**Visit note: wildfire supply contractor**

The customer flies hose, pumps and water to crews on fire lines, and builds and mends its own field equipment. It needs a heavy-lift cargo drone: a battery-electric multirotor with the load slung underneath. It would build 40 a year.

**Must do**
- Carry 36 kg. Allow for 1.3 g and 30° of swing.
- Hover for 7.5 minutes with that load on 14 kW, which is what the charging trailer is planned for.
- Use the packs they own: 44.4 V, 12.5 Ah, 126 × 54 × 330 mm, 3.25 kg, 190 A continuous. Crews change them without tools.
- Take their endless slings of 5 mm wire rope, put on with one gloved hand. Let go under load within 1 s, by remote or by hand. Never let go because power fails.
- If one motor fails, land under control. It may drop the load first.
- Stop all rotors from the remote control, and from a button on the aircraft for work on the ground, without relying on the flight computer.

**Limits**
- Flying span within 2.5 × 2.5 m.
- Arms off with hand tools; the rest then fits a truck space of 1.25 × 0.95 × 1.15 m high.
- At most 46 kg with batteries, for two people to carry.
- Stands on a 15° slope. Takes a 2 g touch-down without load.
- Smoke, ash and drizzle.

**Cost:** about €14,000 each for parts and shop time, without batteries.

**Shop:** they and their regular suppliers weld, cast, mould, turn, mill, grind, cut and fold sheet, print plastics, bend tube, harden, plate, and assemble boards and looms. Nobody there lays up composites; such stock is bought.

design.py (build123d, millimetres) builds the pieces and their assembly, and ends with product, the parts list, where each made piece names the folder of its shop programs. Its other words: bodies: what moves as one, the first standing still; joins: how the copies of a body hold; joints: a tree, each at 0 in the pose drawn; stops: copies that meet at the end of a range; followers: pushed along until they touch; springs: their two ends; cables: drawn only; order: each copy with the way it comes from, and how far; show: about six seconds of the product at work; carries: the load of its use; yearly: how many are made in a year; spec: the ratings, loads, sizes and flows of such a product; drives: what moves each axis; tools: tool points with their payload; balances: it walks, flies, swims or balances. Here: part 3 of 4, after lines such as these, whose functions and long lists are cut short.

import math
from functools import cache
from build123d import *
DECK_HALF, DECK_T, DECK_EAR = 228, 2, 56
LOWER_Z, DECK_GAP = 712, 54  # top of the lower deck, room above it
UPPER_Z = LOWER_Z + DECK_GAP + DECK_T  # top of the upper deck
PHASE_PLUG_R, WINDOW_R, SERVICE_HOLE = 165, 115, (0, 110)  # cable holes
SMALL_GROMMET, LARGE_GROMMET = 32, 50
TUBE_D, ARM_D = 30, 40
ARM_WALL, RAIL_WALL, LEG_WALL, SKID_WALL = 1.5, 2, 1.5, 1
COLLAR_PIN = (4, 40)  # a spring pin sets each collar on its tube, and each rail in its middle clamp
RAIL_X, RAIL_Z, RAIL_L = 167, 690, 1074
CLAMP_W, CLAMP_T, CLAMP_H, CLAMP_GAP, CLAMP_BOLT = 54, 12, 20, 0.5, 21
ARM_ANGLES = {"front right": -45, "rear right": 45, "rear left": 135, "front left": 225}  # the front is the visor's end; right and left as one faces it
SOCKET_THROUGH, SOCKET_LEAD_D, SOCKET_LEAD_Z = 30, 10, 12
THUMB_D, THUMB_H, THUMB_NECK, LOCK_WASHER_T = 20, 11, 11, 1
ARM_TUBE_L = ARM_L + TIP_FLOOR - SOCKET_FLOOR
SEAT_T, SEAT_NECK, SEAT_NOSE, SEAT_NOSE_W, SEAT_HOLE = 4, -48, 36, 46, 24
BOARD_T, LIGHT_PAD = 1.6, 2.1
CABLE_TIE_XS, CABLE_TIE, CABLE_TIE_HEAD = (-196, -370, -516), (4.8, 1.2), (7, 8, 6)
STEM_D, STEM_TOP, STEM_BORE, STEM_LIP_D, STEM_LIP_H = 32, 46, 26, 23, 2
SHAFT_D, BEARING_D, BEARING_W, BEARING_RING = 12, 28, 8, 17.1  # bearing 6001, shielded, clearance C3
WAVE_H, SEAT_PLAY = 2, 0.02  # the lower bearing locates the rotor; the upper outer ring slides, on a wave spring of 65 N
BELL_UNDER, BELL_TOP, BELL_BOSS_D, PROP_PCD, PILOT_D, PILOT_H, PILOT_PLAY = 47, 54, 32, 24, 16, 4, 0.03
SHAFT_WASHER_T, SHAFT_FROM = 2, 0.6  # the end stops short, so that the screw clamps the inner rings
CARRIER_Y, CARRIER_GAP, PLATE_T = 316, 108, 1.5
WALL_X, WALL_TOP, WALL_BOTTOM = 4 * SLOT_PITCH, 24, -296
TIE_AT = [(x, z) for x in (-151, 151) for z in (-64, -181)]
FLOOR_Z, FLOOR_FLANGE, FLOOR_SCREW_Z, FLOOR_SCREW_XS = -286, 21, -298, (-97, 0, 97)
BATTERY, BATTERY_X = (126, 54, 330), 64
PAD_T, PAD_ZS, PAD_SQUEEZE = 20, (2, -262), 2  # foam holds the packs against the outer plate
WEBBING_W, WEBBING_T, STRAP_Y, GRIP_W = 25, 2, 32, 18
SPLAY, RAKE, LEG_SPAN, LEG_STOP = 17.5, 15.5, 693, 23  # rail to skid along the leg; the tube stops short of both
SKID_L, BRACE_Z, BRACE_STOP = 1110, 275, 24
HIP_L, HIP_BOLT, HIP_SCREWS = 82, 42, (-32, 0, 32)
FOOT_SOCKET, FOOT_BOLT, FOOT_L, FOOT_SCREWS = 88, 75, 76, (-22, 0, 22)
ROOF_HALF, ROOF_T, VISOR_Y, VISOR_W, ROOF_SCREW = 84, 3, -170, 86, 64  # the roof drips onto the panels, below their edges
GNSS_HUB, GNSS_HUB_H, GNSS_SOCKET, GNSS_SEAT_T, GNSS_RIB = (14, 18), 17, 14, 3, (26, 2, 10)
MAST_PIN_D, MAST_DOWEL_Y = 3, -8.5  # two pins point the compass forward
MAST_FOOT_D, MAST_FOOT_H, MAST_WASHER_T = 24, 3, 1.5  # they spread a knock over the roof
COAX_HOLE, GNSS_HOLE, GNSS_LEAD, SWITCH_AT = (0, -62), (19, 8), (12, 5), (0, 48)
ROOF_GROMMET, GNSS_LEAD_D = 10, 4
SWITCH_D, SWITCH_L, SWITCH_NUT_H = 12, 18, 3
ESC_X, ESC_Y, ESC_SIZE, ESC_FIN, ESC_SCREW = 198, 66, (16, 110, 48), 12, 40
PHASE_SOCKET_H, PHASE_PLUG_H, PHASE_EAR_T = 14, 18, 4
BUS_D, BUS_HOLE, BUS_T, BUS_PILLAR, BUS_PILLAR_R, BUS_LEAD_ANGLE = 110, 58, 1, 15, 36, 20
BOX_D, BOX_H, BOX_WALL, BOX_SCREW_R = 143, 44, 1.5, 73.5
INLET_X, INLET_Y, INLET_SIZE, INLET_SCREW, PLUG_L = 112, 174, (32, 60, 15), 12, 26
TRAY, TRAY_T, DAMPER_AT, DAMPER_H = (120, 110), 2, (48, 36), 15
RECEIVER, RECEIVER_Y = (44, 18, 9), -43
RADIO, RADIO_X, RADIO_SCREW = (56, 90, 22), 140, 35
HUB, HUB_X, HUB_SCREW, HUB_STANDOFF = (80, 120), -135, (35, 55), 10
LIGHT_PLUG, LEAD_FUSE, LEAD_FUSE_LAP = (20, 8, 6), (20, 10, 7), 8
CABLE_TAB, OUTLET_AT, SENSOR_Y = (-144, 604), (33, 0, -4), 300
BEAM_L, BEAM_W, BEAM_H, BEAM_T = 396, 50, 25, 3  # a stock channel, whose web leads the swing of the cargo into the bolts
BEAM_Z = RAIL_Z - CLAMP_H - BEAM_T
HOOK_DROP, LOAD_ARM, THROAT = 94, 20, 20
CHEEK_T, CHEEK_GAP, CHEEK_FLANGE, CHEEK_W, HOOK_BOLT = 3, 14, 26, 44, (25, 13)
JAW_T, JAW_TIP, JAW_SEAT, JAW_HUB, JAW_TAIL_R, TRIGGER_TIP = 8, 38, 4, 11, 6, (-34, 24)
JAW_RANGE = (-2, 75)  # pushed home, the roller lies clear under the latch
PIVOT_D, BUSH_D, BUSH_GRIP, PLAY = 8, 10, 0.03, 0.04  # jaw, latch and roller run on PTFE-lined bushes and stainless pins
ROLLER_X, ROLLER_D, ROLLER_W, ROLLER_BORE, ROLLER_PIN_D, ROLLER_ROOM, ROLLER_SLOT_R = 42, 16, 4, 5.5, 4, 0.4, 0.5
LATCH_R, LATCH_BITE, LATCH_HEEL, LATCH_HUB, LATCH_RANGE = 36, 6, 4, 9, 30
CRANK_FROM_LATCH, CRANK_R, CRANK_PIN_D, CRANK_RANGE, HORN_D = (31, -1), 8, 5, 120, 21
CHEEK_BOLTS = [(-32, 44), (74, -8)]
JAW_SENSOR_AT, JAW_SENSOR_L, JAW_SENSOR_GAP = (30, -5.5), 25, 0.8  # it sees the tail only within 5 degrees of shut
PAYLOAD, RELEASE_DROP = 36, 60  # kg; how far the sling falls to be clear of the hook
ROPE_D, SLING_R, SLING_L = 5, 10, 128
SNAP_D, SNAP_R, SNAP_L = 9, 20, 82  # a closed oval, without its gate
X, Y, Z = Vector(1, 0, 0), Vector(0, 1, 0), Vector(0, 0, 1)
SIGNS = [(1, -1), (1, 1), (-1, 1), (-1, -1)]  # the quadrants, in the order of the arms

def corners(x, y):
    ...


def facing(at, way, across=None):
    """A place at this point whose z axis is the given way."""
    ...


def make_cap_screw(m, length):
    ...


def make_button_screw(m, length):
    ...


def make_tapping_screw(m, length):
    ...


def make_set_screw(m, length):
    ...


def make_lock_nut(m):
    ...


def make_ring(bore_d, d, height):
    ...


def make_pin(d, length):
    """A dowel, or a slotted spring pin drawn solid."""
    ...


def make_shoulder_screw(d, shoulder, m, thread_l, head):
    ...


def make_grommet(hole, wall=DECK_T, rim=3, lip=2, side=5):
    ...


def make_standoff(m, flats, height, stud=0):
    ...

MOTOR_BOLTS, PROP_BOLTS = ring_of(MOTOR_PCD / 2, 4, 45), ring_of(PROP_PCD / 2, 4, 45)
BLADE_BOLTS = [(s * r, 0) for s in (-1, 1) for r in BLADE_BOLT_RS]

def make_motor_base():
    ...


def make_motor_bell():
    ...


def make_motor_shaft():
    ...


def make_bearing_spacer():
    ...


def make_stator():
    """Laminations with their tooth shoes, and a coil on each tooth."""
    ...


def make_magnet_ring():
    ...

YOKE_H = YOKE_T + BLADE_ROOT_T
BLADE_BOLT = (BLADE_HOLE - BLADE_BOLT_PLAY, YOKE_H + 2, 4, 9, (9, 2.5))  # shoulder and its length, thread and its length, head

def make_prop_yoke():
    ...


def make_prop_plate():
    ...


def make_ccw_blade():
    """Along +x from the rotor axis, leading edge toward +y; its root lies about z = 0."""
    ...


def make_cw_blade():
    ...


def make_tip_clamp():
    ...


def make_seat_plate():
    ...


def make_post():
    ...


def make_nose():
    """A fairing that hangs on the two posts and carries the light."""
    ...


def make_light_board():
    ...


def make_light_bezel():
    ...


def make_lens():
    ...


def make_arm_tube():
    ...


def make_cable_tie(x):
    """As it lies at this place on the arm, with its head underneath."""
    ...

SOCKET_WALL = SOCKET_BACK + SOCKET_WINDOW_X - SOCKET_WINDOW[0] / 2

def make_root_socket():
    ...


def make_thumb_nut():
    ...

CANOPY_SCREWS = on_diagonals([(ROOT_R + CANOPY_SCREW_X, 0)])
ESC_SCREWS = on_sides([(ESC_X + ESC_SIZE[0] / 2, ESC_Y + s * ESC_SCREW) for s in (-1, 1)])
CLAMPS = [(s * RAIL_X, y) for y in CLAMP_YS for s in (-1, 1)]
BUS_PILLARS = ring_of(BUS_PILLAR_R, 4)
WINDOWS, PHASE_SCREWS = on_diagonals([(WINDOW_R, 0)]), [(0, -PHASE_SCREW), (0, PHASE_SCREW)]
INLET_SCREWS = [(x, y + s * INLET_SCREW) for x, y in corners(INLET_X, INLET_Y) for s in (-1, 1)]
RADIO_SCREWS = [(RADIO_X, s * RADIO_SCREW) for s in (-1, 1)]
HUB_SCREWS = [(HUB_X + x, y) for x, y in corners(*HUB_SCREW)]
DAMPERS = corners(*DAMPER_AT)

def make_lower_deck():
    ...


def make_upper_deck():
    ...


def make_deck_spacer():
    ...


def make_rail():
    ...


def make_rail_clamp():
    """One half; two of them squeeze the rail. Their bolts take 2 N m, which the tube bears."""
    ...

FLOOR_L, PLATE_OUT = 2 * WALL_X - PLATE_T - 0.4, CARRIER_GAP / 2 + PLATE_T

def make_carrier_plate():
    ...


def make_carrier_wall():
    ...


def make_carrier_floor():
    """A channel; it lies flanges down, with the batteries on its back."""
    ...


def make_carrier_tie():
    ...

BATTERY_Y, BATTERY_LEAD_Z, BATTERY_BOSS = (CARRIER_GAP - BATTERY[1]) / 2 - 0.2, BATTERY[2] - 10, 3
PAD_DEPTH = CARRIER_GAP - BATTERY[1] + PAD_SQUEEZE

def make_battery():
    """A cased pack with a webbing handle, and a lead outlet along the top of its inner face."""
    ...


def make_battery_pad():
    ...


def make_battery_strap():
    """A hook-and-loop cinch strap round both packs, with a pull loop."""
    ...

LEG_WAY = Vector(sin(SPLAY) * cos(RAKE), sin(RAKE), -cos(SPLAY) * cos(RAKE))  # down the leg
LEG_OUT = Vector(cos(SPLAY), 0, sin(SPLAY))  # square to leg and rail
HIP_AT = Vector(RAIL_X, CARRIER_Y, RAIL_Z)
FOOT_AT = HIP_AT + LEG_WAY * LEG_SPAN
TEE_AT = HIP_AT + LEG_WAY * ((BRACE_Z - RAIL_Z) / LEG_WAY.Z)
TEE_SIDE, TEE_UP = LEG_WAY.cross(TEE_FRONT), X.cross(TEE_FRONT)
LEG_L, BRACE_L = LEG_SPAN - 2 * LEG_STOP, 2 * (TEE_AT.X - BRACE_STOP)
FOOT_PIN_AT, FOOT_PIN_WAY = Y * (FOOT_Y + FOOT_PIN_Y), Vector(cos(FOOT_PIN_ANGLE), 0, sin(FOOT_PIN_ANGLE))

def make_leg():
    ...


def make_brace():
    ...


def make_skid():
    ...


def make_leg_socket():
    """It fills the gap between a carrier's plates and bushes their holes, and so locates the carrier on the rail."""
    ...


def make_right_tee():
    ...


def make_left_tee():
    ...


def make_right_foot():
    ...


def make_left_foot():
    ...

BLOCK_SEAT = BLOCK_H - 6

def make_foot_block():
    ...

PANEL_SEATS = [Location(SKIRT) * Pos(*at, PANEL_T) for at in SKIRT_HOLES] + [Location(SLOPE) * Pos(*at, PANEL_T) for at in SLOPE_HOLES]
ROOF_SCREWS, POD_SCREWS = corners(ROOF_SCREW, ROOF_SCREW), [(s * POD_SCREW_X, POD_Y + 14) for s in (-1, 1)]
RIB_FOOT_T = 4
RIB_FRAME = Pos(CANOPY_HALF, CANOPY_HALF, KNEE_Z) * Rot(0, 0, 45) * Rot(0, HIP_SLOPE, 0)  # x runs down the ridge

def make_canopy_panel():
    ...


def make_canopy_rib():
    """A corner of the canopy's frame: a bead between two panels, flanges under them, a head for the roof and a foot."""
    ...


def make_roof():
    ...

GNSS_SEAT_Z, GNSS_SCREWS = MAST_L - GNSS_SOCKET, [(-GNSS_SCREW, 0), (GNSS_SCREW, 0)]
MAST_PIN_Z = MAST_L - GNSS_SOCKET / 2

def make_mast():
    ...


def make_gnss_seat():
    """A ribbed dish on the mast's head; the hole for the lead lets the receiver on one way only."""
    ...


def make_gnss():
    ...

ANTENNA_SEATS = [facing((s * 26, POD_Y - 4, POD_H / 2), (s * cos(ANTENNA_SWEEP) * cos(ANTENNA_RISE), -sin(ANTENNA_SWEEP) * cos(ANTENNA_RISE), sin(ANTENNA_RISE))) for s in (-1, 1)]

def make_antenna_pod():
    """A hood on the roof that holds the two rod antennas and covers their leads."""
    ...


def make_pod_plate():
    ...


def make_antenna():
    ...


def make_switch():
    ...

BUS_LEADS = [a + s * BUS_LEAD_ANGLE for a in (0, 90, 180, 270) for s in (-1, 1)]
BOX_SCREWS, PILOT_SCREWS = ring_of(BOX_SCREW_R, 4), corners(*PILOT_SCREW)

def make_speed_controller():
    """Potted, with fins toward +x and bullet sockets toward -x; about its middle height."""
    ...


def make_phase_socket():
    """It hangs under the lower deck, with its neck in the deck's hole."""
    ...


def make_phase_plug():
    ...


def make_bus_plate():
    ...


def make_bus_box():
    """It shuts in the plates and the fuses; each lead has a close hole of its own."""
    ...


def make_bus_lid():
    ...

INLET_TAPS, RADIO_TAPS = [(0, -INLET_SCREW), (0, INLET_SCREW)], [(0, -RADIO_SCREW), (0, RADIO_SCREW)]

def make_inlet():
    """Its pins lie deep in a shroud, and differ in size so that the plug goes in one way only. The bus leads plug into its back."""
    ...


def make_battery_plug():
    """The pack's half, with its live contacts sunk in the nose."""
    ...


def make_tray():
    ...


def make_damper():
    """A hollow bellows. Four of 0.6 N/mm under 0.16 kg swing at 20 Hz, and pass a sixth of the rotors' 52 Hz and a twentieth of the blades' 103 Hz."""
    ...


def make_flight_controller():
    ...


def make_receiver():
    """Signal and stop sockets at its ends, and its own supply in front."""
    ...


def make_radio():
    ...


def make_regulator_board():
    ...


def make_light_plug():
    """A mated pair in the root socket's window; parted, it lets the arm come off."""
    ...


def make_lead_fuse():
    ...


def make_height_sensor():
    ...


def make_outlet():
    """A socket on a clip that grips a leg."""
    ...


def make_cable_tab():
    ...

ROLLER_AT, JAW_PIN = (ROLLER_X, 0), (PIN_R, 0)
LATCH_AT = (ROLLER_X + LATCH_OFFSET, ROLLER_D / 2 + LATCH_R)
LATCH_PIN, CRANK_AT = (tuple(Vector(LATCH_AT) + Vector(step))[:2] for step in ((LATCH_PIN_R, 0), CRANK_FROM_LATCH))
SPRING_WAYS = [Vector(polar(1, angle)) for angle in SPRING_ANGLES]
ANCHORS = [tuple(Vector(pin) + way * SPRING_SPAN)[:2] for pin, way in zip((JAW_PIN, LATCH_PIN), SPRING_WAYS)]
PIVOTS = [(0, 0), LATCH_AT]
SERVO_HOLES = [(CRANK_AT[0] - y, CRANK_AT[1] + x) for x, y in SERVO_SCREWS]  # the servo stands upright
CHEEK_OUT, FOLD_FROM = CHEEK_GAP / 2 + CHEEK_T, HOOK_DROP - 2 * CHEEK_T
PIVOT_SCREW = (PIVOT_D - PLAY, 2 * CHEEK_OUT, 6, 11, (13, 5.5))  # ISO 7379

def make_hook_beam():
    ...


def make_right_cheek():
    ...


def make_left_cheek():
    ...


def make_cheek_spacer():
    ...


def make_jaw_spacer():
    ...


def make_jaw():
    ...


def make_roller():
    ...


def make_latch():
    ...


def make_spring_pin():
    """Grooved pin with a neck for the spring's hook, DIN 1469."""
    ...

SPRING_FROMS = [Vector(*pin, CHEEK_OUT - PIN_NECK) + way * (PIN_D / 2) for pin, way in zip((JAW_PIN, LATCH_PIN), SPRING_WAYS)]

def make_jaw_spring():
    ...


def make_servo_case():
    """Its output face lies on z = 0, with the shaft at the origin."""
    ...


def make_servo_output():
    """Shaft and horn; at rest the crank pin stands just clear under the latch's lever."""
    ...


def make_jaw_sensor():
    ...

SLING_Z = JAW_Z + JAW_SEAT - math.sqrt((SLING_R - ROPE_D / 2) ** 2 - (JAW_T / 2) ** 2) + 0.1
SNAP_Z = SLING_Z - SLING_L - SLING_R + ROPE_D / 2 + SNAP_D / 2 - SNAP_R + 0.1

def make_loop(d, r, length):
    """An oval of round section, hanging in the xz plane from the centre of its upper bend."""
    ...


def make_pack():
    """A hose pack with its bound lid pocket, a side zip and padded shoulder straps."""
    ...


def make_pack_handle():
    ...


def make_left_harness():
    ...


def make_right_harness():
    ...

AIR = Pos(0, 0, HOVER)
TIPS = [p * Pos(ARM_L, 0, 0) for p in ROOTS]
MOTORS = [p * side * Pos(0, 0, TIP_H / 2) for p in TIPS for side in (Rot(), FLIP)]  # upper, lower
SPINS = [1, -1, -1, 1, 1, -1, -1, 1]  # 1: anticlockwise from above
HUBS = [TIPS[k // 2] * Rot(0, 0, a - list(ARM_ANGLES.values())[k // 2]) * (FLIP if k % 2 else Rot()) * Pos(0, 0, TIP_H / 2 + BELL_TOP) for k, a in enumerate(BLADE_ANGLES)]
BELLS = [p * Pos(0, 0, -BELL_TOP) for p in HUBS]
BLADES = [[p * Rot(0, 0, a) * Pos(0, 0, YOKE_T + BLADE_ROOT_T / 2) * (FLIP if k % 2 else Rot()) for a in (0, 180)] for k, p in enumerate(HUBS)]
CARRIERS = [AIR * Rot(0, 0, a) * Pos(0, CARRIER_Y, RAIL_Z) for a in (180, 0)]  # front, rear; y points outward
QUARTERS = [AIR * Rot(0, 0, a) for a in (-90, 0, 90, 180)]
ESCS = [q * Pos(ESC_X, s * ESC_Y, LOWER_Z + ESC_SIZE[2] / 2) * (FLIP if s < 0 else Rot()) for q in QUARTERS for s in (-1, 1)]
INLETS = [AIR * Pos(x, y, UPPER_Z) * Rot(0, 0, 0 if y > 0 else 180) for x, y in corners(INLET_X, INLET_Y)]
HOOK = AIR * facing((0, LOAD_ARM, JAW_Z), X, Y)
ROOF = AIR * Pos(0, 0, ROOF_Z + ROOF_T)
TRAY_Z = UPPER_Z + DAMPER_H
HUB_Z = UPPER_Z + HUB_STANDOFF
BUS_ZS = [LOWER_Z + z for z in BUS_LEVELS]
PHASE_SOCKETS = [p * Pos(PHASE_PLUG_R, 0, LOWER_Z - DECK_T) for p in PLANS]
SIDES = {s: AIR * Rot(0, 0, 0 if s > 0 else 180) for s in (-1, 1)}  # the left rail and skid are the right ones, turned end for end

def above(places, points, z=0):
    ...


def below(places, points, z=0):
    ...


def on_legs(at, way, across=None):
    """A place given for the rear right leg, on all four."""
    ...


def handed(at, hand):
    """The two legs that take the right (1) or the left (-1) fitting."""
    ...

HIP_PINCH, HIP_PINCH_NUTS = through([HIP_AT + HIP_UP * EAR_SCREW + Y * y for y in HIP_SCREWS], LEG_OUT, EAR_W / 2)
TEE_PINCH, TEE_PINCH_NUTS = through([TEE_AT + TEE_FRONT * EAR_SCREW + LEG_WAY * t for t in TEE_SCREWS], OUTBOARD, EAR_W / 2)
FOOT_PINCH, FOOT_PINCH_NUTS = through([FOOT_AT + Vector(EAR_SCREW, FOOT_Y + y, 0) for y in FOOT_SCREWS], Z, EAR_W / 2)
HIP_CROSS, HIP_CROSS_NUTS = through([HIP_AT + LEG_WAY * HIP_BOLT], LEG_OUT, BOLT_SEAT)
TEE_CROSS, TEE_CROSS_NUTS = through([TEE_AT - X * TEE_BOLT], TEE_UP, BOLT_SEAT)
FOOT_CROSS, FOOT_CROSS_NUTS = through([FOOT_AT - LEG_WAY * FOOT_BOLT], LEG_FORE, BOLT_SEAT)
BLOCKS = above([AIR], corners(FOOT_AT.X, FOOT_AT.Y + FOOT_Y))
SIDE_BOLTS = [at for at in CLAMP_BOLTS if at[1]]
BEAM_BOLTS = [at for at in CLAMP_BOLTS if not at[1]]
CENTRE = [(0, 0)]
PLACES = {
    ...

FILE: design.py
    "Shaft washer": above(MOTORS, CENTRE, -SHAFT_WASHER_T),
    "Shaft screw": below(MOTORS, CENTRE, -SHAFT_WASHER_T),
    "Motor shaft": BELLS,
    "Motor bell": BELLS,
    "Magnet ring": BELLS,
    "Propeller yoke": HUBS,
    "Propeller plate": above(HUBS, CENTRE, YOKE_H),
    "Propeller screw": above(HUBS, PROP_BOLTS, YOKE_H + SEAT_T),
    "CCW blade": [p for pair, spin in zip(BLADES, SPINS) for p in pair if spin > 0],
    "CW blade": [p for pair, spin in zip(BLADES, SPINS) for p in pair if spin < 0],
    "Blade bolt": below(HUBS, BLADE_BOLTS),
    "Blade nut": above(HUBS, BLADE_BOLTS, YOKE_H + SEAT_T),
    "Rail": [SIDES[s] * facing((RAIL_X, -RAIL_L / 2, RAIL_Z), Y, X) for s in (-1, 1)],
    "Rail clamp": [AIR * facing((*at, RAIL_Z), Y * s, X) for s in (-1, 1) for at in CLAMPS],
    "Rail bolt": below([AIR], SIDE_BOLTS, RAIL_Z - CLAMP_H),
    "Beam bolt": below([AIR], BEAM_BOLTS, BEAM_Z),
    "Rail nut": above([AIR], SIDE_BOLTS + BEAM_BOLTS, LOWER_Z),
    "Carrier plate": [p * facing((0, y, 0), -Y, X) for p in CARRIERS for y in (-CARRIER_GAP / 2, PLATE_OUT)],
    "Carrier wall": [p * facing((s * WALL_X - PLATE_T / 2, 0, 0), X, Y) for p in CARRIERS for s in (-1, 1)],
    "Carrier floor": below(CARRIERS, CENTRE, FLOOR_Z),
    "Carrier tie": [p * facing((x, -CARRIER_GAP / 2, z), Y) for p in CARRIERS for x, z in TIE_AT],
    "Tie screw": [p * facing((x, s * PLATE_OUT, z), Y * s) for p in CARRIERS for s in (-1, 1) for x, z in TIE_AT],
    "Floor screw": [p * facing((x, s * PLATE_OUT, FLOOR_SCREW_Z), Y * s) for p in CARRIERS for s in (-1, 1) for x in FLOOR_SCREW_XS],
    "Floor nut": [p * facing((x, s * (CARRIER_GAP / 2 - PLATE_T), FLOOR_SCREW_Z), Y * -s, X) for p in CARRIERS for s in (-1, 1) for x in FLOOR_SCREW_XS],
    "Battery": above(CARRIERS, [(-BATTERY_X, BATTERY_Y), (BATTERY_X, BATTERY_Y)], FLOOR_Z),
    "Battery pad": [p * Pos(0, (PAD_DEPTH - CARRIER_GAP) / 2, z - PAD_T / 2) for p in CARRIERS for z in PAD_ZS],
    "Battery strap": above(CARRIERS, [(0, STRAP_Y)]),
    "Leg socket": [AIR * Pos(sx * RAIL_X, sy * CARRIER_Y, RAIL_Z) * Rot(0, -sx * SPLAY, 0) * Rot(0, 0, 0 if sy > 0 else 180) for sx, sy in SIGNS],
    "Leg": on_legs(HIP_AT + LEG_WAY * LEG_STOP, LEG_WAY, LEG_OUT),
    "Right tee": handed(TEE_AT, 1),
    "Left tee": handed(TEE_AT, -1),
    "Brace": on_legs(TEE_AT - X * BRACE_STOP, -X, TEE_UP)[:2],
    "Right foot": handed(FOOT_AT, 1),
    "Left foot": handed(FOOT_AT, -1),
    "Foot block": BLOCKS,
    "Block screw": below(BLOCKS, [(0, y) for y in FOOT_SCREWS], BLOCK_SEAT),
    "Skid": [SIDES[s] * facing((FOOT_AT.X, -SKID_L / 2, FOOT_AT.Z), Y, X) for s in (1, -1)],
    "Pinch screw": HIP_PINCH + TEE_PINCH + FOOT_PINCH,
    "Pinch nut": HIP_PINCH_NUTS + TEE_PINCH_NUTS + FOOT_PINCH_NUTS,
    "Cross bolt": HIP_CROSS + TEE_CROSS + FOOT_CROSS,
    "Cross nut": HIP_CROSS_NUTS + TEE_CROSS_NUTS + FOOT_CROSS_NUTS,
    "Collar pin": above(on_legs(HIP_AT, LEG_OUT) + on_legs(TEE_AT, LEG_OUT) + on_legs(FOOT_AT + FOOT_PIN_AT, FOOT_PIN_WAY) + below([AIR], [(-RAIL_X, 0), (RAIL_X, 0)], RAIL_Z), CENTRE, -COLLAR_PIN[1] / 2),
    "Canopy rib": [q * RIB_FRAME for q in QUARTERS],
    "Canopy panel": QUARTERS,
    "Panel screw": [q * seat for q in QUARTERS for seat in PANEL_SEATS],
    "Canopy screw": above([AIR], CANOPY_SCREWS, UPPER_Z + RIB_FOOT_T + 1),
    "Roof": above([ROOF], CENTRE, -ROOF_T),
    "Roof screw": above([ROOF], ROOF_SCREWS),
    "Mast": [ROOF],
    "Mast washer": below([ROOF], CENTRE, -ROOF_T),
    "Mast screw": below([ROOF], CENTRE, -ROOF_T - MAST_WASHER_T),
    "Mast dowel": above([ROOF], [(0, MAST_DOWEL_Y)], -ROOF_T),
    "Mast pin": [ROOF * facing((0, -GNSS_HUB[0] / 2, MAST_PIN_Z), Y)],
    "GNSS seat": above([ROOF], CENTRE, GNSS_SEAT_Z),
    "GNSS screw": below([ROOF], GNSS_SCREWS, GNSS_SEAT_Z + GNSS_HUB_H),
    "Roof grommet": above([ROOF], [GNSS_HOLE, COAX_HOLE], -ROOF_T),
    "GNSS antenna": above([ROOF], CENTRE, GNSS_SEAT_Z + GNSS_HUB_H + GNSS_SEAT_T),
    "Antenna pod": [ROOF],
    "Pod plate": above([ROOF], CENTRE, -2 * ROOF_T),
    "Pod screw": below([ROOF], POD_SCREWS, -2 * ROOF_T),
    "Rod antenna": [ROOF * seat for seat in ANTENNA_SEATS],
    "Arming switch": above([ROOF], [SWITCH_AT]),
    "Switch nut": below([ROOF], [SWITCH_AT], -ROOF_T),
    "Speed controller": ESCS,
    "Controller screw": below([AIR], ESC_SCREWS, LOWER_Z - DECK_T),
    "Phase socket": PHASE_SOCKETS,
    "Socket screw": above(PHASE_SOCKETS, PHASE_SCREWS, DECK_T),
    "Phase plug": above(PHASE_SOCKETS, CENTRE, -PHASE_SOCKET_H),
    "Plug screw": below(PHASE_SOCKETS, PHASE_SCREWS, -PHASE_SOCKET_H - PHASE_EAR_T),
    "Bus box": above([AIR], CENTRE, LOWER_Z),
    "Bus lid": above([AIR], CENTRE, LOWER_Z + BOX_H),
    "Lid screw": above([AIR], BOX_SCREWS, LOWER_Z + BOX_H + BOX_WALL),
    "Bus pillar": above([AIR], BUS_PILLARS, LOWER_Z + BOX_WALL) + above([AIR], BUS_PILLARS, BUS_ZS[0] + BUS_T),
    "Bus plate": [AIR * Pos(0, 0, z) for z in BUS_ZS],
    "Lead fuse": [AIR * Rot(0, 0, a) * Pos((BUS_D + LEAD_FUSE[0]) / 2 - LEAD_FUSE_LAP, 0, BUS_ZS[0] + BUS_T) for a in BUS_LEADS],
    "Bus screw": below([AIR], BUS_PILLARS, LOWER_Z - DECK_T),
    "Bus nut": above([AIR], BUS_PILLARS, BUS_ZS[1] + BUS_T),
    "Small grommet": [AIR * Pos(*SERVICE_HOLE, z - DECK_T) for z in (LOWER_Z, UPPER_Z)],
    "Large grommet": above([AIR], WINDOWS, UPPER_Z - DECK_T),
    "Battery inlet": INLETS,
    "Battery plug": above(INLETS, [(0, INLET_SIZE[1] / 2)], INLET_SIZE[2] / 2),
    "Data radio": above([AIR], [(RADIO_X, 0)], UPPER_Z),
    "Board standoff": above([AIR], HUB_SCREWS, UPPER_Z),
    "Regulator board": above([AIR], [(HUB_X, 0)], HUB_Z),
    "Damper": above([AIR], DAMPERS, UPPER_Z),
    "Tray": above([AIR], CENTRE, TRAY_Z),
    "Flight controller": above([AIR], CENTRE, TRAY_Z + TRAY_T),
    "Receiver": above([AIR], [(0, RECEIVER_Y)], TRAY_Z + TRAY_T),
    "Module screw": below([AIR], INLET_SCREWS + RADIO_SCREWS + DAMPERS, UPPER_Z - DECK_T) + below([AIR], PILOT_SCREWS, TRAY_Z) + above([AIR], DAMPERS, TRAY_Z + TRAY_T),
    "Board screw": below([AIR], HUB_SCREWS, UPPER_Z - DECK_T) + above([AIR], HUB_SCREWS, HUB_Z + BOARD_T),
    "Height sensor": below([AIR], [(0, SENSOR_Y)], RAIL_Z + FLOOR_Z - PLATE_T),
    "Cable tab": [AIR * facing((CABLE_TAB[0], CARRIER_Y - PLATE_OUT, CABLE_TAB[1]), -Y, X)],
    "Accessory outlet": [on_legs(HIP_AT + LEG_WAY * HIP_L, LEG_WAY, LEG_OUT)[2]],
    "Hook beam": above([AIR], CENTRE, BEAM_Z),
    "Hook bolt": above([AIR], corners(*HOOK_BOLT), BEAM_Z + BEAM_T),
    "Hook nut": below([AIR], corners(*HOOK_BOLT), BEAM_Z - CHEEK_T),
    "Right cheek": above([HOOK], CENTRE, CHEEK_GAP / 2),
    "Left cheek": above([HOOK], CENTRE, -CHEEK_GAP / 2),
    "Cheek spacer": above([HOOK], CHEEK_BOLTS, -CHEEK_GAP / 2),
    "Cheek bolt": above([HOOK], CHEEK_BOLTS, CHEEK_OUT),
    "Cheek nut": below([HOOK], CHEEK_BOLTS, -CHEEK_OUT),
    "Spring pin": below([HOOK], [JAW_PIN, LATCH_PIN, *ANCHORS], CHEEK_OUT),
    "Pivot screw": below([HOOK], PIVOTS, -CHEEK_OUT),
    "Pivot nut": above([HOOK], PIVOTS, CHEEK_OUT),
    "Pivot bush": above([HOOK], PIVOTS, -JAW_T / 2),
    "Jaw": above([HOOK], CENTRE, -JAW_T / 2),
    "Jaw spacer": below([HOOK], PIVOTS, -JAW_T / 2 - 0.05) + above([HOOK], PIVOTS, JAW_T / 2 + 0.05),
    "Roller": above([HOOK], [ROLLER_AT], -ROLLER_W / 2),
    "Roller bush": above([HOOK], [ROLLER_AT], -ROLLER_W / 2),
    "Roller pin": above([HOOK], [ROLLER_AT], -JAW_T / 2),
    "Latch": above([HOOK], [LATCH_AT], -JAW_T / 2),
    "Jaw spring": [HOOK * facing(SPRING_FROMS[0], SPRING_WAYS[0])],
    "Latch spring": [HOOK * facing(SPRING_FROMS[1], SPRING_WAYS[1])],

    "Jaw sensor": above([HOOK], [JAW_SENSOR_AT], JAW_T / 2 + JAW_SENSOR_GAP),
    "Sensor nut": above([HOOK], [JAW_SENSOR_AT], CHEEK_OUT),
    "Servo case": [HOOK * Pos(*CRANK_AT, CHEEK_OUT) * Rot(0, 0, 90)],
    "Servo output": above([HOOK], [CRANK_AT], CHEEK_OUT),
    "Servo screw": above([HOOK], SERVO_HOLES, CHEEK_OUT + 3),
    "Sling": above([AIR], CENTRE, SLING_Z),
    "Snap hook": [AIR * Pos(0, 0, SNAP_Z) * Rot(0, 0, 90)],
    "Pack handle": [AIR],
    "Pack": [AIR],
    "Left harness": [AIR],
    "Right harness": [AIR],
}


def copies(name, piece):
    return [place * piece for place in PLACES[name]]


if __name__ == "__main__":
    assembly = Compound(children=[
        *copies("Lower deck", make_lower_deck()),  # Lower deck
        *copies("Upper deck", make_upper_deck()),  # Upper deck
        *copies("Deck spacer", make_deck_spacer()),  # Deck spacer
        *copies("Spacer screw", make_button_screw(4, 10)),  # Spacer screw
        *copies("Root socket", make_root_socket()),  # Root socket
        *copies("Root screw", make_button_screw(5, 10)),  # Root screw
        *copies("Root grommet", make_grommet(SOCKET_LEAD_D, SOCKET_WALL, rim=1, side=3)),  # Root grommet
        *copies("Keel screw", make_cap_screw(4, 14)),  # Keel screw
        *copies("Lock bolt", make_button_screw(5, 60)),  # Lock bolt
        *copies("Lock washer", make_ring(5.3, 9, LOCK_WASHER_T)),  # Lock washer
        *copies("Thumb nut", make_thumb_nut()),  # Thumb nut
        *copies("Arm tube", make_arm_tube()),  # Arm tube
        *copies("Cable tie", make_cable_tie(CABLE_TIE_XS[0])),  # Cable tie
        *copies("Middle cable tie", make_cable_tie(CABLE_TIE_XS[1])),  # Middle cable tie
        *copies("Tip clamp", make_tip_clamp()),  # Tip clamp
        *copies("Tip pinch screw", make_cap_screw(4, 16)),  # Tip pinch screw
        *copies("Peg screw", make_set_screw(4, 8)),  # Peg screw
        *copies("Seat plate", make_seat_plate()),  # Seat plate
        *copies("Tail screw", make_button_screw(4, 10)),  # Tail screw
        *copies("Post", make_post()),  # Post
        *copies("Post screw", make_button_screw(5, 12)),  # Post screw
        *copies("Nose", make_nose()),  # Nose
        *copies("Light board", make_light_board()),  # Light board
        *copies("Light bezel", make_light_bezel()),  # Light bezel
        *copies("Green lens", make_lens()),  # Green lens
        *copies("Red lens", make_lens()),  # Red lens
        *copies("Light screw", make_tapping_screw(2.9, 16)),  # Light screw
        *copies("Light plug", make_light_plug()),  # Light plug
        *copies("Motor base", make_motor_base()),  # Motor base
        *copies("Motor screw", make_cap_screw(4, 12)),  # Motor screw
        *copies("Stator", make_stator()),  # Stator
        *copies("Bearing outer ring", make_ring(BEARING_RING, BEARING_D, BEARING_W)),  # Bearing outer ring
        *copies("Bearing inner ring", make_ring(SHAFT_D, BEARING_RING, BEARING_W)),  # Bearing inner ring
        *copies("Bearing spacer", make_bearing_spacer()),  # Bearing spacer
        *copies("Wave spring", make_ring(STEM_LIP_D, BEARING_D - 0.2, WAVE_H)),  # Wave spring
        *copies("Bell shim", make_ring(SHAFT_D + 0.1, 16, BELL_UNDER - STEM_TOP)),  # Bell shim
        *copies("Shaft washer", make_ring(5.3, 15, SHAFT_WASHER_T)),  # Shaft washer
        *copies("Shaft screw", make_button_screw(5, 10)),  # Shaft screw
        *copies("Motor shaft", make_motor_shaft()),  # Motor shaft
        *copies("Motor bell", make_motor_bell()),  # Motor bell
        *copies("Magnet ring", make_magnet_ring()),  # Magnet ring
        *copies("Propeller yoke", make_prop_yoke()),  # Propeller yoke
        *copies("Propeller plate", make_prop_plate()),  # Propeller plate
        *copies("Propeller screw", make_button_screw(4, 25)),  # Propeller screw
        *copies("CCW blade", make_ccw_blade()),  # CCW blade
        *copies("CW blade", make_cw_blade()),  # CW blade
        *copies("Blade bolt", make_shoulder_screw(*BLADE_BOLT)),  # Blade bolt
        *copies("Blade nut", make_lock_nut(4)),  # Blade nut
        *copies("Rail", make_rail()),  # Rail
        *copies("Rail clamp", make_rail_clamp()),  # Rail clamp
        *copies("Rail bolt", make_cap_screw(5, 50)),  # Rail bolt
        *copies("Beam bolt", make_cap_screw(5, 55)),  # Beam bolt
        *copies("Rail nut", make_lock_nut(5)),  # Rail nut
        *copies("Carrier plate", make_carrier_plate()),  # Carrier plate
        *copies("Carrier wall", make_carrier_wall()),  # Carrier wall
        *copies("Carrier floor", make_carrier_floor()),  # Carrier floor
        *copies("Carrier tie", make_carrier_tie()),  # Carrier tie
        *copies("Tie screw", make_button_screw(4, 10)),  # Tie screw
        *copies("Floor screw", make_button_screw(4, 10)),  # Floor screw
        *copies("Floor nut", make_lock_nut(4)),  # Floor nut
        *copies("Battery", make_battery()),  # Battery
        *copies("Battery pad", make_battery_pad()),  # Battery pad
        *copies("Battery strap", make_battery_strap()),  # Battery strap
        *copies("Leg socket", make_leg_socket()),  # Leg socket
        *copies("Leg", make_leg()),  # Leg
        *copies("Right tee", make_right_tee()),  # Right tee
        *copies("Left tee", make_left_tee()),  # Left tee
        *copies("Brace", make_brace()),  # Brace
        *copies("Right foot", make_right_foot()),  # Right foot
        *copies("Left foot", make_left_foot()),  # Left foot
        *copies("Foot block", make_foot_block()),  # Foot block
        *copies("Block screw", make_tapping_screw(3.5, 16)),  # Block screw
        *copies("Skid", make_skid()),  # Skid
        *copies("Pinch screw", make_button_screw(4, 18)),  # Pinch screw
        *copies("Pinch nut", make_lock_nut(4)),  # Pinch nut
        *copies("Cross bolt", make_button_screw(4, 45)),  # Cross bolt
        *copies("Cross nut", make_lock_nut(4)),  # Cross nut
        *copies("Collar pin", make_pin(*COLLAR_PIN)),  # Collar pin
        *copies("Canopy rib", make_canopy_rib()),  # Canopy rib
        *copies("Canopy panel", make_canopy_panel()),  # Canopy panel
        *copies("Panel screw", make_tapping_screw(2.9, 9.5)),  # Panel screw
        *copies("Canopy screw", make_cap_screw(4, 16)),  # Canopy screw
        *copies("Roof", make_roof()),  # Roof
        *copies("Roof screw", make_tapping_screw(2.9, 9.5)),  # Roof screw
        *copies("Mast", make_mast()),  # Mast
        *copies("Mast washer", make_ring(5.3, 25, MAST_WASHER_T)),  # Mast washer
        *copies("Mast screw", make_button_screw(5, 12)),  # Mast screw
        *copies("Mast dowel", make_pin(MAST_PIN_D, MAST_FOOT_H + ROOF_T)),  # Mast dowel
        *copies("Mast pin", make_pin(MAST_PIN_D, GNSS_HUB[0])),  # Mast pin
        *copies("GNSS seat", make_gnss_seat()),  # GNSS seat
        *copies("GNSS screw", make_cap_screw(3, 8)),  # GNSS screw
        *copies("Roof grommet", make_grommet(ROOF_GROMMET, ROOF_T, rim=1, lip=3, side=3)),  # Roof grommet
        *copies("GNSS antenna", make_gnss()),  # GNSS antenna
        *copies("Antenna pod", make_antenna_pod()),  # Antenna pod
        *copies("Pod plate", make_pod_plate()),  # Pod plate
        *copies("Pod screw", make_tapping_screw(2.9, 13)),  # Pod screw
        *copies("Rod antenna", make_antenna()),  # Rod antenna
        *copies("Arming switch", make_switch()),  # Arming switch
        *copies("Switch nut", make_standoff(SWITCH_D, 15, SWITCH_NUT_H)),  # Switch nut
        *copies("Speed controller", make_speed_controller()),  # Speed controller
        *copies("Controller screw", make_button_screw(4, 8)),  # Controller screw
        *copies("Phase socket", make_phase_socket()),  # Phase socket
        *copies("Socket screw", make_button_screw(3, 8)),  # Socket screw
        *copies("Phase plug", make_phase_plug()),  # Phase plug
        *copies("Plug screw", make_cap_screw(3, 10)),  # Plug screw
        *copies("Bus box", make_bus_box()),  # Bus box
        *copies("Bus lid", make_bus_lid()),  # Bus lid
        *copies("Lid screw", make_tapping_screw(2.9, 9.5)),  # Lid screw
        *copies("Bus pillar", make_standoff(4, 10, BUS_PILLAR, 8)),  # Bus pillar
        *copies("Bus plate", make_bus_plate()),  # Bus plate
        *copies("Lead fuse", make_lead_fuse()),  # Lead fuse
        *copies("Bus screw", make_button_screw(4, 10)),  # Bus screw
        *copies("Bus nut", make_lock_nut(4)),  # Bus nut
        *copies("Small grommet", make_grommet(SMALL_GROMMET)),  # Small grommet
        *copies("Large grommet", make_grommet(LARGE_GROMMET)),  # Large grommet
        *copies("Battery inlet", make_inlet()),  # Battery inlet
        *copies("Battery plug", make_battery_plug()),  # Battery plug
        *copies("Data radio", make_radio()),  # Data radio
        *copies("Board standoff", make_standoff(3, 5.5, HUB_STANDOFF)),  # Board standoff
        *copies("Regulator board", make_regulator_board()),  # Regulator board
        *copies("Damper", make_damper()),  # Damper
        *copies("Tray", make_tray()),  # Tray
        *copies("Flight controller", make_flight_controller()),  # Flight controller
        *copies("Receiver", make_receiver()),  # Receiver
        *copies("Module screw", make_button_screw(3, 6)),  # Module screw
        *copies("Board screw", make_button_screw(3, 6)),  # Board screw
        *copies("Height sensor", make_height_sensor()),  # Height sensor
        *copies("Cable tab", make_cable_tab()),  # Cable tab
        *copies("Accessory outlet", make_outlet()),  # Accessory outlet
        *copies("Hook beam", make_hook_beam()),  # Hook beam
        *copies("Hook bolt", make_cap_screw(5, 16)),  # Hook bolt
        *copies("Hook nut", make_lock_nut(5)),  # Hook nut
        *copies("Right cheek", make_right_cheek()),  # Right cheek
        *copies("Left cheek", make_left_cheek()),  # Left cheek
        *copies("Cheek spacer", make_cheek_spacer()),  # Cheek spacer
        *copies("Cheek bolt", make_button_screw(5, 30)),  # Cheek bolt
        *copies("Cheek nut", make_lock_nut(5)),  # Cheek nut
        *copies("Spring pin", make_spring_pin()),  # Spring pin
        *copies("Pivot screw", make_shoulder_screw(*PIVOT_SCREW)),  # Pivot screw
        *copies("Pivot nut", make_lock_nut(6)),  # Pivot nut
        *copies("Pivot bush", make_ring(PIVOT_D, BUSH_D + BUSH_GRIP, JAW_T)),  # Pivot bush
        *copies("Jaw", make_jaw()),  # Jaw
        *copies("Jaw spacer", make_jaw_spacer()),  # Jaw spacer
        *copies("Roller", make_roller()),  # Roller
        *copies("Roller bush", make_ring(ROLLER_PIN_D + PLAY, ROLLER_BORE + BUSH_GRIP, ROLLER_W)),  # Roller bush
        *copies("Roller pin", make_pin(ROLLER_PIN_D, JAW_T)),  # Roller pin
        *copies("Latch", make_latch()),  # Latch
        *copies("Jaw spring", make_jaw_spring()),  # Jaw spring
        *copies("Latch spring", make_jaw_spring()),  # Latch spring
        *copies("Jaw sensor", make_jaw_sensor()),  # Jaw sensor
        *copies("Sensor nut", make_standoff(5, 8, 2.5)),  # Sensor nut
        *copies("Servo case", make_servo_case()),  # Servo case
        *copies("Servo output", make_servo_output()),  # Servo output
        *copies("Servo screw", make_button_screw(3, 6)),  # Servo screw
        *copies("Sling", make_loop(ROPE_D, SLING_R, SLING_L)),  # Sling
        *copies("Snap hook", make_loop(SNAP_D, SNAP_R, SNAP_L)),  # Snap hook
        *copies("Pack handle", make_pack_handle()),  # Pack handle
        *copies("Pack", make_pack()),  # Pack
        *copies("Left harness", make_left_harness()),  # Left harness
        *copies("Right harness", make_right_harness()),  # Right harness
    ])

# ---------------------------------------------------------------- product
ALLOY, HARD_ALLOY, SHEET, NYLON, STAINLESS = "aluminium 6061-T6", "aluminium 7075-T6", "aluminium 5052-H32", "PA12", "stainless steel 304"
BLACK, GREY, BRIGHT, PALE = (colour + " anodised aluminium" for colour in ("#1d1e20", "#8b918f", "#d5d8da", "#dfe6ea"))
CARBON, CARBON_DENSITY = "#2a2c2e plastic", 0.00155  # g/mm3
DARK, LIGHT, CASE, WEBBING = "#35383b plastic", "#a9b0ae plastic", "#1c1e21 plastic", "#26292a fabric"
SERVO_NAME = "geared servo actuator 12 V, 2 N m rated, 4 N m and 2 A peak, sealed, with position sensor and crank horn"
# Stator: 38 cm3 of iron, 280 g, and 155 g of copper. Ring: 12 cm3 of steel, 93 g, and 77 g of magnets
MOTOR_NAME = "frameless brushless outrunner motor 8620, 24 slots, 28 poles, 120 rpm/V, 44.4 V, 75 A rated, 110 A peak"
BEARING_NAME = f"ball bearing 6001-2Z/C3, {SHAFT_D} x {BEARING_D} x {BEARING_W}, shielded and greased"
TIE_NAME = "cable tie 4.8 mm, black"
PACK_NAME = "fabric backpack with webbing harness"  # what it holds counts as payload
PITCH = {3: 0.5, 4: 0.7, 5: 0.8, 6: 1, 12: 0.75}


def made(name, material, finish):
    return {"folder": name.lower().replace(" ", "_"), "material": material, "finish": finish}


def bought(name, finish, grams, **more):
    return {"bought": name, "finish": finish, "grams": grams, **more}


def fastener(name):
    return {"bought": name, "finish": "stainless steel", "material": STAINLESS}


def carbon(d, wall, length):
    return bought(f"roll-wrapped carbon tube {d} x {wall}, ground to h9, {length:.0f} long", CARBON, round(math.pi * (d - wall) * wall * length * CARBON_DENSITY))


def steel(name, grams, **more):
    return bought(name + ", stainless", "stainless steel", grams, material=STAINLESS, **more)


def thread(m, start, end, male=False, pitch=None):
    return {"male": male, "d": m, "pitch": pitch or PITCH[m], "from": list(start), "to": list(end)}


def taps(points, depth=6):
    return [thread(3, (*at, 0), (*at, depth)) for at in points]


def shoulder_screw(name, grams, d, shoulder, m, thread_l, head):
    return steel(name, grams, threads=[thread(m, (0, 0, -shoulder), (0, 0, -shoulder - thread_l), male=True)])


PIECES = {
    "Lower deck": made("Lower deck", HARD_ALLOY, BLACK),
    "Upper deck": made("Upper deck", HARD_ALLOY, BLACK),
    "Deck spacer": made("Deck spacer", ALLOY, BLACK),
    "Spacer screw": fastener("ISO7380 M4x10"),
    "Root socket": made("Root socket", ALLOY, BLACK),
    "Root screw": fastener("ISO7380 M5x10"),
    "Root grommet": bought("grommet for a 10 mm hole in a 6 mm wall", "black rubber", 1, material="rubber"),
    "Keel screw": fastener("ISO4762 M4x14"),
    "Lock bolt": fastener("ISO7380 M5x60"),
    "Lock washer": bought("serrated safety washer M5, stainless", "stainless steel", 0.3, material=STAINLESS),
    "Thumb nut": made("Thumb nut", ALLOY, "#b3161c anodised aluminium"),
    "Arm tube": carbon(ARM_D, ARM_WALL, ARM_TUBE_L),
    "Cable tie": bought(TIE_NAME, "#17181a plastic", 1.2, material="PA6", flexible=True),
    "Middle cable tie": bought(TIE_NAME, "#17181a plastic", 1.2, material="PA6", flexible=True),
    "Tip clamp": made("Tip clamp", ALLOY, GREY),
    "Tip pinch screw": fastener("ISO4762 M4x16"),
    "Peg screw": fastener("ISO4026 M4x8"),
    "Seat plate": made("Seat plate", HARD_ALLOY, BRIGHT),
    "Tail screw": fastener("ISO7380 M4x10"),
    "Post": made("Post", ALLOY, BLACK),
    "Post screw": fastener("ISO7380 M5x12"),
    "Nose": made("Nose", NYLON, "#202224 plastic"),
    "Light board": made("Light board", "FR4", "white plastic"),
    "Light bezel": made("Light bezel", NYLON, "white plastic"),
    "Green lens": bought("LED dome lens 14 mm, green", "#35d69b plastic", 1, material="acrylic"),
    "Red lens": bought("LED dome lens 14 mm, red", "#f0505a plastic", 1, material="acrylic"),
    "Light screw": fastener("TAPPING 2.9x16"),
    "Light plug": bought("latching inline plug and socket, two poles, 3 A", CASE, 1.5),
    "Motor base": made("Motor base", ALLOY, BRIGHT),
    "Motor screw": fastener("ISO4762 M4x12"),
    "Stator": bought(MOTOR_NAME, "copper", 435),
    "Bearing outer ring": {"bought": BEARING_NAME, "finish": "steel", "material": "steel"},
    "Bearing inner ring": {"bought": BEARING_NAME, "finish": "steel", "material": "steel"},
    "Bearing spacer": made("Bearing spacer", ALLOY, "aluminium"),
    "Wave spring": steel("wave spring for a 28 mm bearing, 3.2 free, 65 N at 2 mm", 0.8),
    "Bell shim": bought("shim ring 12 x 16 x 1, stainless", "stainless steel", 0.7, material=STAINLESS),
    "Shaft washer": bought("heavy washer M5, DIN 7349, stainless", "stainless steel", 2.4, material=STAINLESS),
    "Shaft screw": fastener("ISO7380 M5x10"),
    "Motor shaft": made("Motor shaft", "stainless steel 420", "stainless steel"),
    "Motor bell": made("Motor bell", ALLOY, BRIGHT),
    "Magnet ring": bought(MOTOR_NAME, "#16181c paint", 170),
    "Propeller yoke": made("Propeller yoke", ALLOY, BLACK),
    "Propeller plate": made("Propeller plate", HARD_ALLOY, BRIGHT),
    "Propeller screw": fastener("ISO7380 M4x25"),
    "CCW blade": bought("carbon propeller blade 32 x 11 inch, anticlockwise", "#1b1c20 plastic", 55),
    "CW blade": bought("carbon propeller blade 32 x 11 inch, clockwise", "#1b1c20 plastic", 55),
    "Blade bolt": shoulder_screw("low-head shoulder screw 5 x 16, M4", 4.4, *BLADE_BOLT),
    "Blade nut": fastener("ISO10511 M4"),
    "Rail": carbon(TUBE_D, RAIL_WALL, RAIL_L),
    "Rail clamp": made("Rail clamp", ALLOY, BLACK),
    "Rail bolt": fastener("ISO4762 M5x50"),
    "Beam bolt": fastener("ISO4762 M5x55"),
    "Rail nut": fastener("ISO7040 M5"),
    "Carrier plate": made("Carrier plate", SHEET, PALE),
    "Carrier wall": made("Carrier wall", SHEET, PALE),
    "Carrier floor": made("Carrier floor", SHEET, PALE),
    "Carrier tie": made("Carrier tie", ALLOY, BRIGHT),
    "Tie screw": fastener("ISO7380 M4x10"),
    "Floor screw": fastener("ISO7380 M4x10"),
    "Floor nut": fastener("ISO10511 M4"),
    "Battery": bought("lithium battery pack 12S 44.4 V 12.5 Ah, 190 A rated, 310 A peak, with thermistor and a protection board that reports but never opens under load", "#2c302f plastic", 3250),
    "Battery pad": made("Battery pad", "foam", "#1a1b1c foam"),
    "Battery strap": bought("webbing band 25 mm with hook-and-loop fastening", WEBBING, 30, material="fabric"),
    "Leg socket": made("Leg socket", NYLON, DARK),
    "Leg": carbon(TUBE_D, LEG_WALL, LEG_L),
    "Right tee": made("Right tee", NYLON, LIGHT),
    "Left tee": made("Left tee", NYLON, LIGHT),
    "Brace": carbon(TUBE_D, SKID_WALL, BRACE_L),
    "Right foot": made("Right foot", NYLON, DARK),
    "Left foot": made("Left foot", NYLON, DARK),
    "Foot block": made("Foot block", NYLON, "#55595a plastic"),
    "Block screw": fastener("TAPPING 3.5x16"),
    "Skid": carbon(TUBE_D, SKID_WALL, SKID_L),
    "Pinch screw": fastener("ISO7380 M4x18"),
    "Pinch nut": fastener("ISO10511 M4"),
    "Cross bolt": fastener("ISO7380 M4x45"),
    "Cross nut": fastener("ISO10511 M4"),
    "Collar pin": steel("spring pin 4 x 40, ISO 13337", 1.6),
    "Canopy rib": made("Canopy rib", NYLON, "white plastic"),
    "Canopy panel": made("Canopy panel", "PC", "#ee3a50 plastic"),
    "Panel screw": fastener("TAPPING 2.9x9.5"),
    "Canopy screw": fastener("ISO4762 M4x16"),
    "Roof": made("Roof", "PC", "#e8622c plastic"),
    "Roof screw": fastener("TAPPING 2.9x9.5"),
    "Mast": made("Mast", ALLOY, BLACK),
    "Mast washer": bought("penny washer M5 x 25, stainless", "stainless steel", 5.5, material=STAINLESS),
    "Mast screw": fastener("ISO7380 M5x12"),
    "Mast dowel": fastener("ISO2338 3x6"),
    "Mast pin": steel("spring pin 3 x 14, ISO 13337", 0.3),
    "GNSS seat": made("GNSS seat", NYLON, CASE),
    "GNSS screw": fastener("ISO4762 M3x8"),
    "Roof grommet": bought("sealing grommet for a 10 mm hole and a 4 mm lead", "black rubber", 0.6, material="rubber"),
    "GNSS antenna": bought("GNSS receiver and compass 5 V", CASE, 50, threads=taps(GNSS_SCREWS)),
    "Antenna pod": made("Antenna pod", NYLON, CASE),
    "Pod plate": made("Pod plate", "PC", "#e8622c plastic"),
    "Pod screw": fastener("TAPPING 2.9x13"),
    "Rod antenna": bought("flexible rod antenna 900 MHz with coaxial lead", CASE, 18),
    "Arming switch": bought("latching stop button M12 x 0.75, 60 V, sealed to IP67", CASE, 6, threads=[thread(SWITCH_D, (0, 0, 0), (0, 0, -10), male=True)]),
    "Switch nut": bought("panel nut M12 x 0.75, nickel-plated brass", "chrome", 2, threads=[thread(SWITCH_D, (0, 0, 0), (0, 0, SWITCH_NUT_H))]),
    "Speed controller": bought("brushless speed controller 12S 120 A, potted, on heat sink", "#3a4046 anodised aluminium", 150,
                               threads=[thread(4, (ESC_SIZE[0] / 2, y, s * ESC_SIZE[2] / 2), (ESC_SIZE[0] / 2, y, s * (ESC_SIZE[2] / 2 - 8))) for y, s in corners(ESC_SCREW, 1)]),
    "Controller screw": fastener("ISO7380 M4x8"),
    "Phase socket": bought("keyed panel socket, six poles, 120 A peak", CASE, 30, threads=taps(PHASE_SCREWS, -PHASE_SOCKET_H)),
    "Socket screw": fastener("ISO7380 M3x8"),
    "Phase plug": bought("keyed plug, six poles, 120 A peak", CASE, 28),
    "Plug screw": fastener("ISO4762 M3x10"),
    "Bus box": made("Bus box", NYLON, DARK),
    "Bus lid": made("Bus lid", "PC", "clear"),
    "Lid screw": fastener("TAPPING 2.9x9.5"),
    "Bus pillar": bought("insulating standoff M4 x 15, glass-filled nylon with a brass insert and a brass stud", "#8a2a1c plastic", 2,
                         threads=[thread(4, (0, 0, 0), (0, 0, 8)), thread(4, (0, 0, BUS_PILLAR), (0, 0, BUS_PILLAR + 8), male=True)]),
    "Bus plate": made("Bus plate", "copper", "#c8cbcd tin"),
    "Lead fuse": bought("fuse 75 V 125 A with solder tags", CASE, 5),
    "Bus screw": fastener("ISO7380 M4x10"),
    "Bus nut": fastener("ISO10511 M4"),
    "Small grommet": bought("grommet for a 32 mm hole", "black rubber", 5, material="rubber"),
    "Large grommet": bought("grommet for a 50 mm hole", "black rubber", 7, material="rubber"),
    "Battery inlet": bought("anti-spark battery socket and switch 60 V, 300 A peak, with stop input, 250 A fuse, voltage and current sensors and a 10 A fused tap", CASE, 70, threads=taps(INLET_TAPS)),
    "Battery plug": bought("shrouded female battery plug 60 V, 300 A peak, with signal contacts", CASE, 30),
    "Data radio": bought("data radio 900 MHz 12 V 5 W", CASE, 110, threads=taps(RADIO_TAPS)),
    "Board standoff": bought("hexagon spacer M3 x 10, brass", "brass", 1.5, threads=[thread(3, (0, 0, 0), (0, 0, HUB_STANDOFF))]),
    "Regulator board": made("Regulator board", "FR4", "green plastic"),
    "Damper": bought("silicone bellows mount 15 x 15, 0.6 N/mm, M3 both ends", "#2b7fd0 rubber", 2,
                     threads=[thread(3, (0, 0, 0), (0, 0, 5)), thread(3, (0, 0, DAMPER_H), (0, 0, DAMPER_H - 5))]),
    "Tray": made("Tray", HARD_ALLOY, BLACK),
    "Flight controller": bought("flight controller 5 V 3 W, three inertial sensors and barometer", "#e8862a plastic", 75, threads=taps(PILOT_SCREWS)),
    "Receiver": bought("control receiver 2.4 GHz 5 V with a stop relay and a supply socket of its own", CASE, 14),
    "Module screw": fastener("ISO7380 M3x6"),
    "Board screw": fastener("ISO7380 M3x6"),
    "Height sensor": bought("radar height sensor 5 V 1 W", "#8d8872 plastic", 40),
    "Cable tab": bought("self-adhesive cable holder 26 mm", "#1f6fc0 plastic", 2),
    "Accessory outlet": bought("XT90 socket 60 V in a tube clip", "#c9ab62 plastic", 12),
    "Hook beam": made("Hook beam", ALLOY, BLACK),
    "Hook bolt": fastener("ISO4762 M5x16"),
    "Hook nut": fastener("ISO7040 M5"),
    "Right cheek": made("Right cheek", SHEET, BLACK),
    "Left cheek": made("Left cheek", SHEET, BLACK),
    "Cheek spacer": made("Cheek spacer", ALLOY, BRIGHT),
    "Cheek bolt": fastener("ISO7380 M5x30"),
    "Cheek nut": fastener("ISO7040 M5"),
    "Spring pin": bought("grooved pin with neck 5 x 30, DIN 1469, stainless", "stainless steel", 4.5, material=STAINLESS),
    "Pivot screw": shoulder_screw("shoulder screw 8 x 20, M6, ISO 7379", 16, *PIVOT_SCREW),
    "Pivot nut": fastener("ISO7040 M6"),
    "Pivot bush": bought("PTFE-lined bronze bush 8 x 10 x 8", "brass", 1.8),
    "Jaw": made("Jaw", "alloy steel 42CrMo4", "zinc steel"),
    "Jaw spacer": made("Jaw spacer", "acetal (POM)", "black plastic"),
    "Roller": made("Roller", "stainless steel 420", "stainless steel"),
    "Roller bush": bought("PTFE-lined bronze bush 4 x 5.5 x 4", "brass", 0.4),
    "Roller pin": fastener("ISO2338 4x8"),
    "Latch": made("Latch", "alloy steel 42CrMo4", "zinc steel"),
    "Jaw spring": made("Jaw spring", STAINLESS, "stainless steel"),
    "Latch spring": made("Jaw spring", STAINLESS, "stainless steel"),
    "Jaw sensor": bought("inductive proximity sensor M5 x 0.5, 5 to 30 V", "stainless steel", 4, threads=[thread(5, (0, 0, 0), (0, 0, 20), male=True, pitch=0.5)]),
    "Sensor nut": fastener("ISO4035 M5x0.5"),
    "Servo case": bought(SERVO_NAME, CASE, 75),
    "Servo output": bought(SERVO_NAME, "steel", 7),
    "Servo screw": fastener("ISO7380 M3x6"),
    "Sling": bought("endless wire rope sling 5 mm", "stainless steel", 35, prop=True),
    "Snap hook": bought("oval snap hook 9 x 130", "stainless steel", 140, prop=True),
    "Pack handle": bought(PACK_NAME, WEBBING, 20, material="fabric", prop=True),
    "Pack": bought(PACK_NAME, "#cf2748 fabric", 900, material="fabric", prop=True),
    "Left harness": bought(PACK_NAME, WEBBING, 70, material="fabric", prop=True),
    "Right harness": bought(PACK_NAME, WEBBING, 60, material="fabric", prop=True),
}


def named(name, *numbers):
    """Copies of a piece, counted from 0; all of them if no number is given."""
    return [f"{name}-{k + 1}" for k in numbers or range(len(PLACES[name]))]


def share(name, k, each=1, start=0):
    """The copies that belong to motor, arm, leg or carrier k."""
    return named(name, *range(start + k * each, start + (k + 1) * each))


def way_of(place, way):
    return (place * Pos(way)).position - place.position


def listed(v):
    return [round(c, 4) for c in v]


def blades(k):
    return share("CCW blade" if SPINS[k] > 0 else "CW blade", SPINS[:k].count(SPINS[k]), 2)


def fitting(kind, leg):
    return named(f"{'Right' if leg % 2 else 'Left'} {kind}", leg // 2)


ROTORS = [f"{arm} {deck} rotor" for arm in ARM_ANGLES for deck in ("upper", "lower")]
TURNING = {"Magnet ring": 1, "Motor bell": 1, "Motor shaft": 1, "Bearing inner ring": 2, "Bearing spacer": 1, "Bell shim": 1, "Shaft washer": 1, "Shaft screw": 1,
           "Propeller yoke": 1, "Propeller plate": 1, "Propeller screw": 4, "Blade bolt": 4, "Blade nut": 4}
CARGO = ["Sling-1", "Snap hook-1", "Pack handle-1", "Pack-1", "Left harness-1", "Right harness-1"]
BODIES = {
    "frame": ["Lower deck-1"],
    **{rotor: [c for name, each in TURNING.items() for c in share(name, k, each)] + blades(k) for k, rotor in enumerate(ROTORS)},
    "crank": ["Servo output-1"],
    "latch": ["Latch-1", "Spring pin-2", "Pivot bush-2"],
    "jaw": ["Jaw-1", "Spring pin-1", "Pivot bush-1", "Roller pin-1"],
    "roller": ["Roller-1", "Roller bush-1"],
    "cargo": CARGO,
}


def joined(firsts, seconds, how):
    return [[a, b, how] for a in firsts for b in seconds]


# Every screw in metal that has no lock nut, lock washer or thumb nut goes in with thread locker.
# A battery plug grips by its sprung contacts, not by a press fit
JOINS = [
    *[join for k in range(8) for first, second, each in (("Motor base", "Stator", 1), ("Motor bell", "Motor shaft", 1), ("Motor shaft", "Bearing inner ring", 2))
      for join in joined(share(first, k), share(second, k, each), "press")],
    *[[base, ring, "press"] for base, ring in zip(named("Motor base"), named("Bearing outer ring")[::2])],
    *[[bell, ring, "glue"] for bell, ring in zip(named("Motor bell"), named("Magnet ring"))],  # retaining compound
    *[join for k in range(4) for join in joined(share("Arm tube", k), share("Root socket", k) + share("Tip clamp", k), "clamp")
      + joined(share("Cable tie", k, 2) + share("Middle cable tie", k), share("Arm tube", k), "tie")
      + joined(share("Leg", k), fitting("tee", k), "clamp") + joined(share("Skid", k // 2), fitting("foot", k), "clamp")
      + joined(share("Rail", 1 - k // 2), share("Leg socket", k), "clamp") + joined(share("Battery inlet", k), share("Battery plug", k), "press")
      + joined(share("Battery", k), share("Carrier floor", k // 2), "rests") + joined(share("Battery pad", k), share("Carrier plate", k // 2 * 2), "glue")],
    *[[f"Rail-{k % 2 + 1}", half, "clamp"] for k, half in enumerate(named("Rail clamp"))],
    *[[pin, host, "press"] for pin, host in zip(named("Collar pin"), named("Leg socket") + [copy for kind in ("tee", "foot") for k in range(4) for copy in fitting(kind, k)] + named("Rail"))],
    *[join for k in range(2) for join in joined(share("Battery strap", k), share("Carrier wall", k, 2), "tie")],
    *joined(["Antenna pod-1"], named("Rod antenna"), "glue"), ["Mast dowel-1", "Mast-1", "press"], *joined(["Mast pin-1"], ["Mast-1", "GNSS seat-1"], "press"),
    ["Receiver-1", "Tray-1", "glue"], ["Height sensor-1", "Carrier floor-2", "glue"], ["Cable tab-1", "Carrier plate-3", "glue"],  # foam tape
    *joined(named("Lead fuse"), ["Bus plate-1"], "solder"),
    *joined(["Spring pin-1", "Pivot bush-1", "Roller pin-1"], ["Jaw-1"], "press"), *joined(["Spring pin-2", "Pivot bush-2"], ["Latch-1"], "press"),
    ["Roller bush-1", "Roller-1", "press"], *joined(named("Spring pin", 2, 3), ["Right cheek-1", "Left cheek-1"], "press"),
    ["Sling-1", "Snap hook-1", "linked"], ["Snap hook-1", "Pack handle-1", "linked"],
    *[[lens, bezel, "glue"] for lens, bezel in zip(named("Red lens") + named("Green lens"), named("Light bezel"))],
    *[[screw, shaft, "glue"] for screw, shaft in zip(named("Shaft screw"), named("Motor shaft"))],  # thread locker
    ["Accessory outlet-1", "Leg-3", "clamp"],
]


def on_hook(point):
    return listed((HOOK * Pos(*point)).position)


JOINTS = [
    *[{"name": rotor, "type": "hinge", "on": "frame", "moves": rotor, "at": listed(place.position), "axis": listed(way_of(TIPS[k // 2], Z * SPINS[k]))}
      for k, (rotor, place) in enumerate(zip(ROTORS, MOTORS))],
    {"name": "crank", "type": "hinge", "on": "frame", "moves": "crank", "at": on_hook(CRANK_AT), "axis": [-1, 0, 0], "range": [0, CRANK_RANGE]},
    {"name": "latch", "type": "hinge", "on": "frame", "moves": "latch", "at": on_hook(LATCH_AT), "axis": [1, 0, 0], "range": [0, LATCH_RANGE]},
    {"name": "jaw", "type": "hinge", "on": "frame", "moves": "jaw", "at": on_hook((0, 0)), "axis": [1, 0, 0], "range": list(JAW_RANGE),
     "after": {"crank": CRANK_RANGE}, "holds_by": ["Roller-1", "Latch-1"]},
    {"name": "roller", "type": "hinge", "on": "jaw", "moves": "roller", "at": on_hook(ROLLER_AT), "axis": [1, 0, 0]},
    # The cargo swings under the jaw, sinks with it as it opens, and then falls freely
    {"name": "release", "type": "slide", "on": "frame", "moves": "cargo", "at": on_hook((-LOAD_ARM, JAW_SEAT)), "axis": [0, 0, -1], "range": [0, RELEASE_DROP],
     "after": {"crank": CRANK_RANGE, "jaw": JAW_RANGE[1]}, "comes_out": True, "holds_by": ["Sling-1", "Jaw-1"]},
]


# ---------------------------------------------------------------- order of assembly
def put(names, way=None, travel=30):
    step = {"put": [names] if isinstance(names, str) else names}
    return step if way is None else {**step, "from": listed(way), "travel": travel}


def inserted(names, travel=20):
    """Screws, nuts and the like go in along their own axes; those that are parallel share a step."""
    ways = {}
    for copy in names:
        name, number = copy.rsplit("-", 1)
        ways.setdefault(tuple(round(c, 4) + 0 for c in way_of(PLACES[name][int(number) - 1], Z)), []).append(copy)
    return [put(some, way, travel) for way, some in ways.items()]


def group(name, steps, way=None, travel=30):
    return [{"group": name, "steps": steps}, put("@" + name, way, travel)]


def motor_steps(k):
    up, one = way_of(MOTORS[k], Z), lambda name, each=1: share(name, k, each)
    bearing = lambda which: named("Bearing outer ring", 2 * k + which) + named("Bearing inner ring", 2 * k + which)
    rotor = [put(one("Motor bell")), put(one("Magnet ring"), -up, 10), put(one("Motor shaft"), up, 60), put(one("Bell shim"), -up, 50), put(bearing(1), -up, 50), put(one("Bearing spacer"), -up, 45)]
    return [put(one("Motor base")), put(one("Stator"), up, 40), put(one("Wave spring"), up, 15), put(bearing(0), -up, 15),
            *group(ROTORS[k] + " bell", rotor, up, 50), put(one("Shaft washer"), -up, 10), *inserted(one("Shaft screw")),
            put(one("Seat plate"), -up, 10), *inserted(one("Motor screw", 4))]
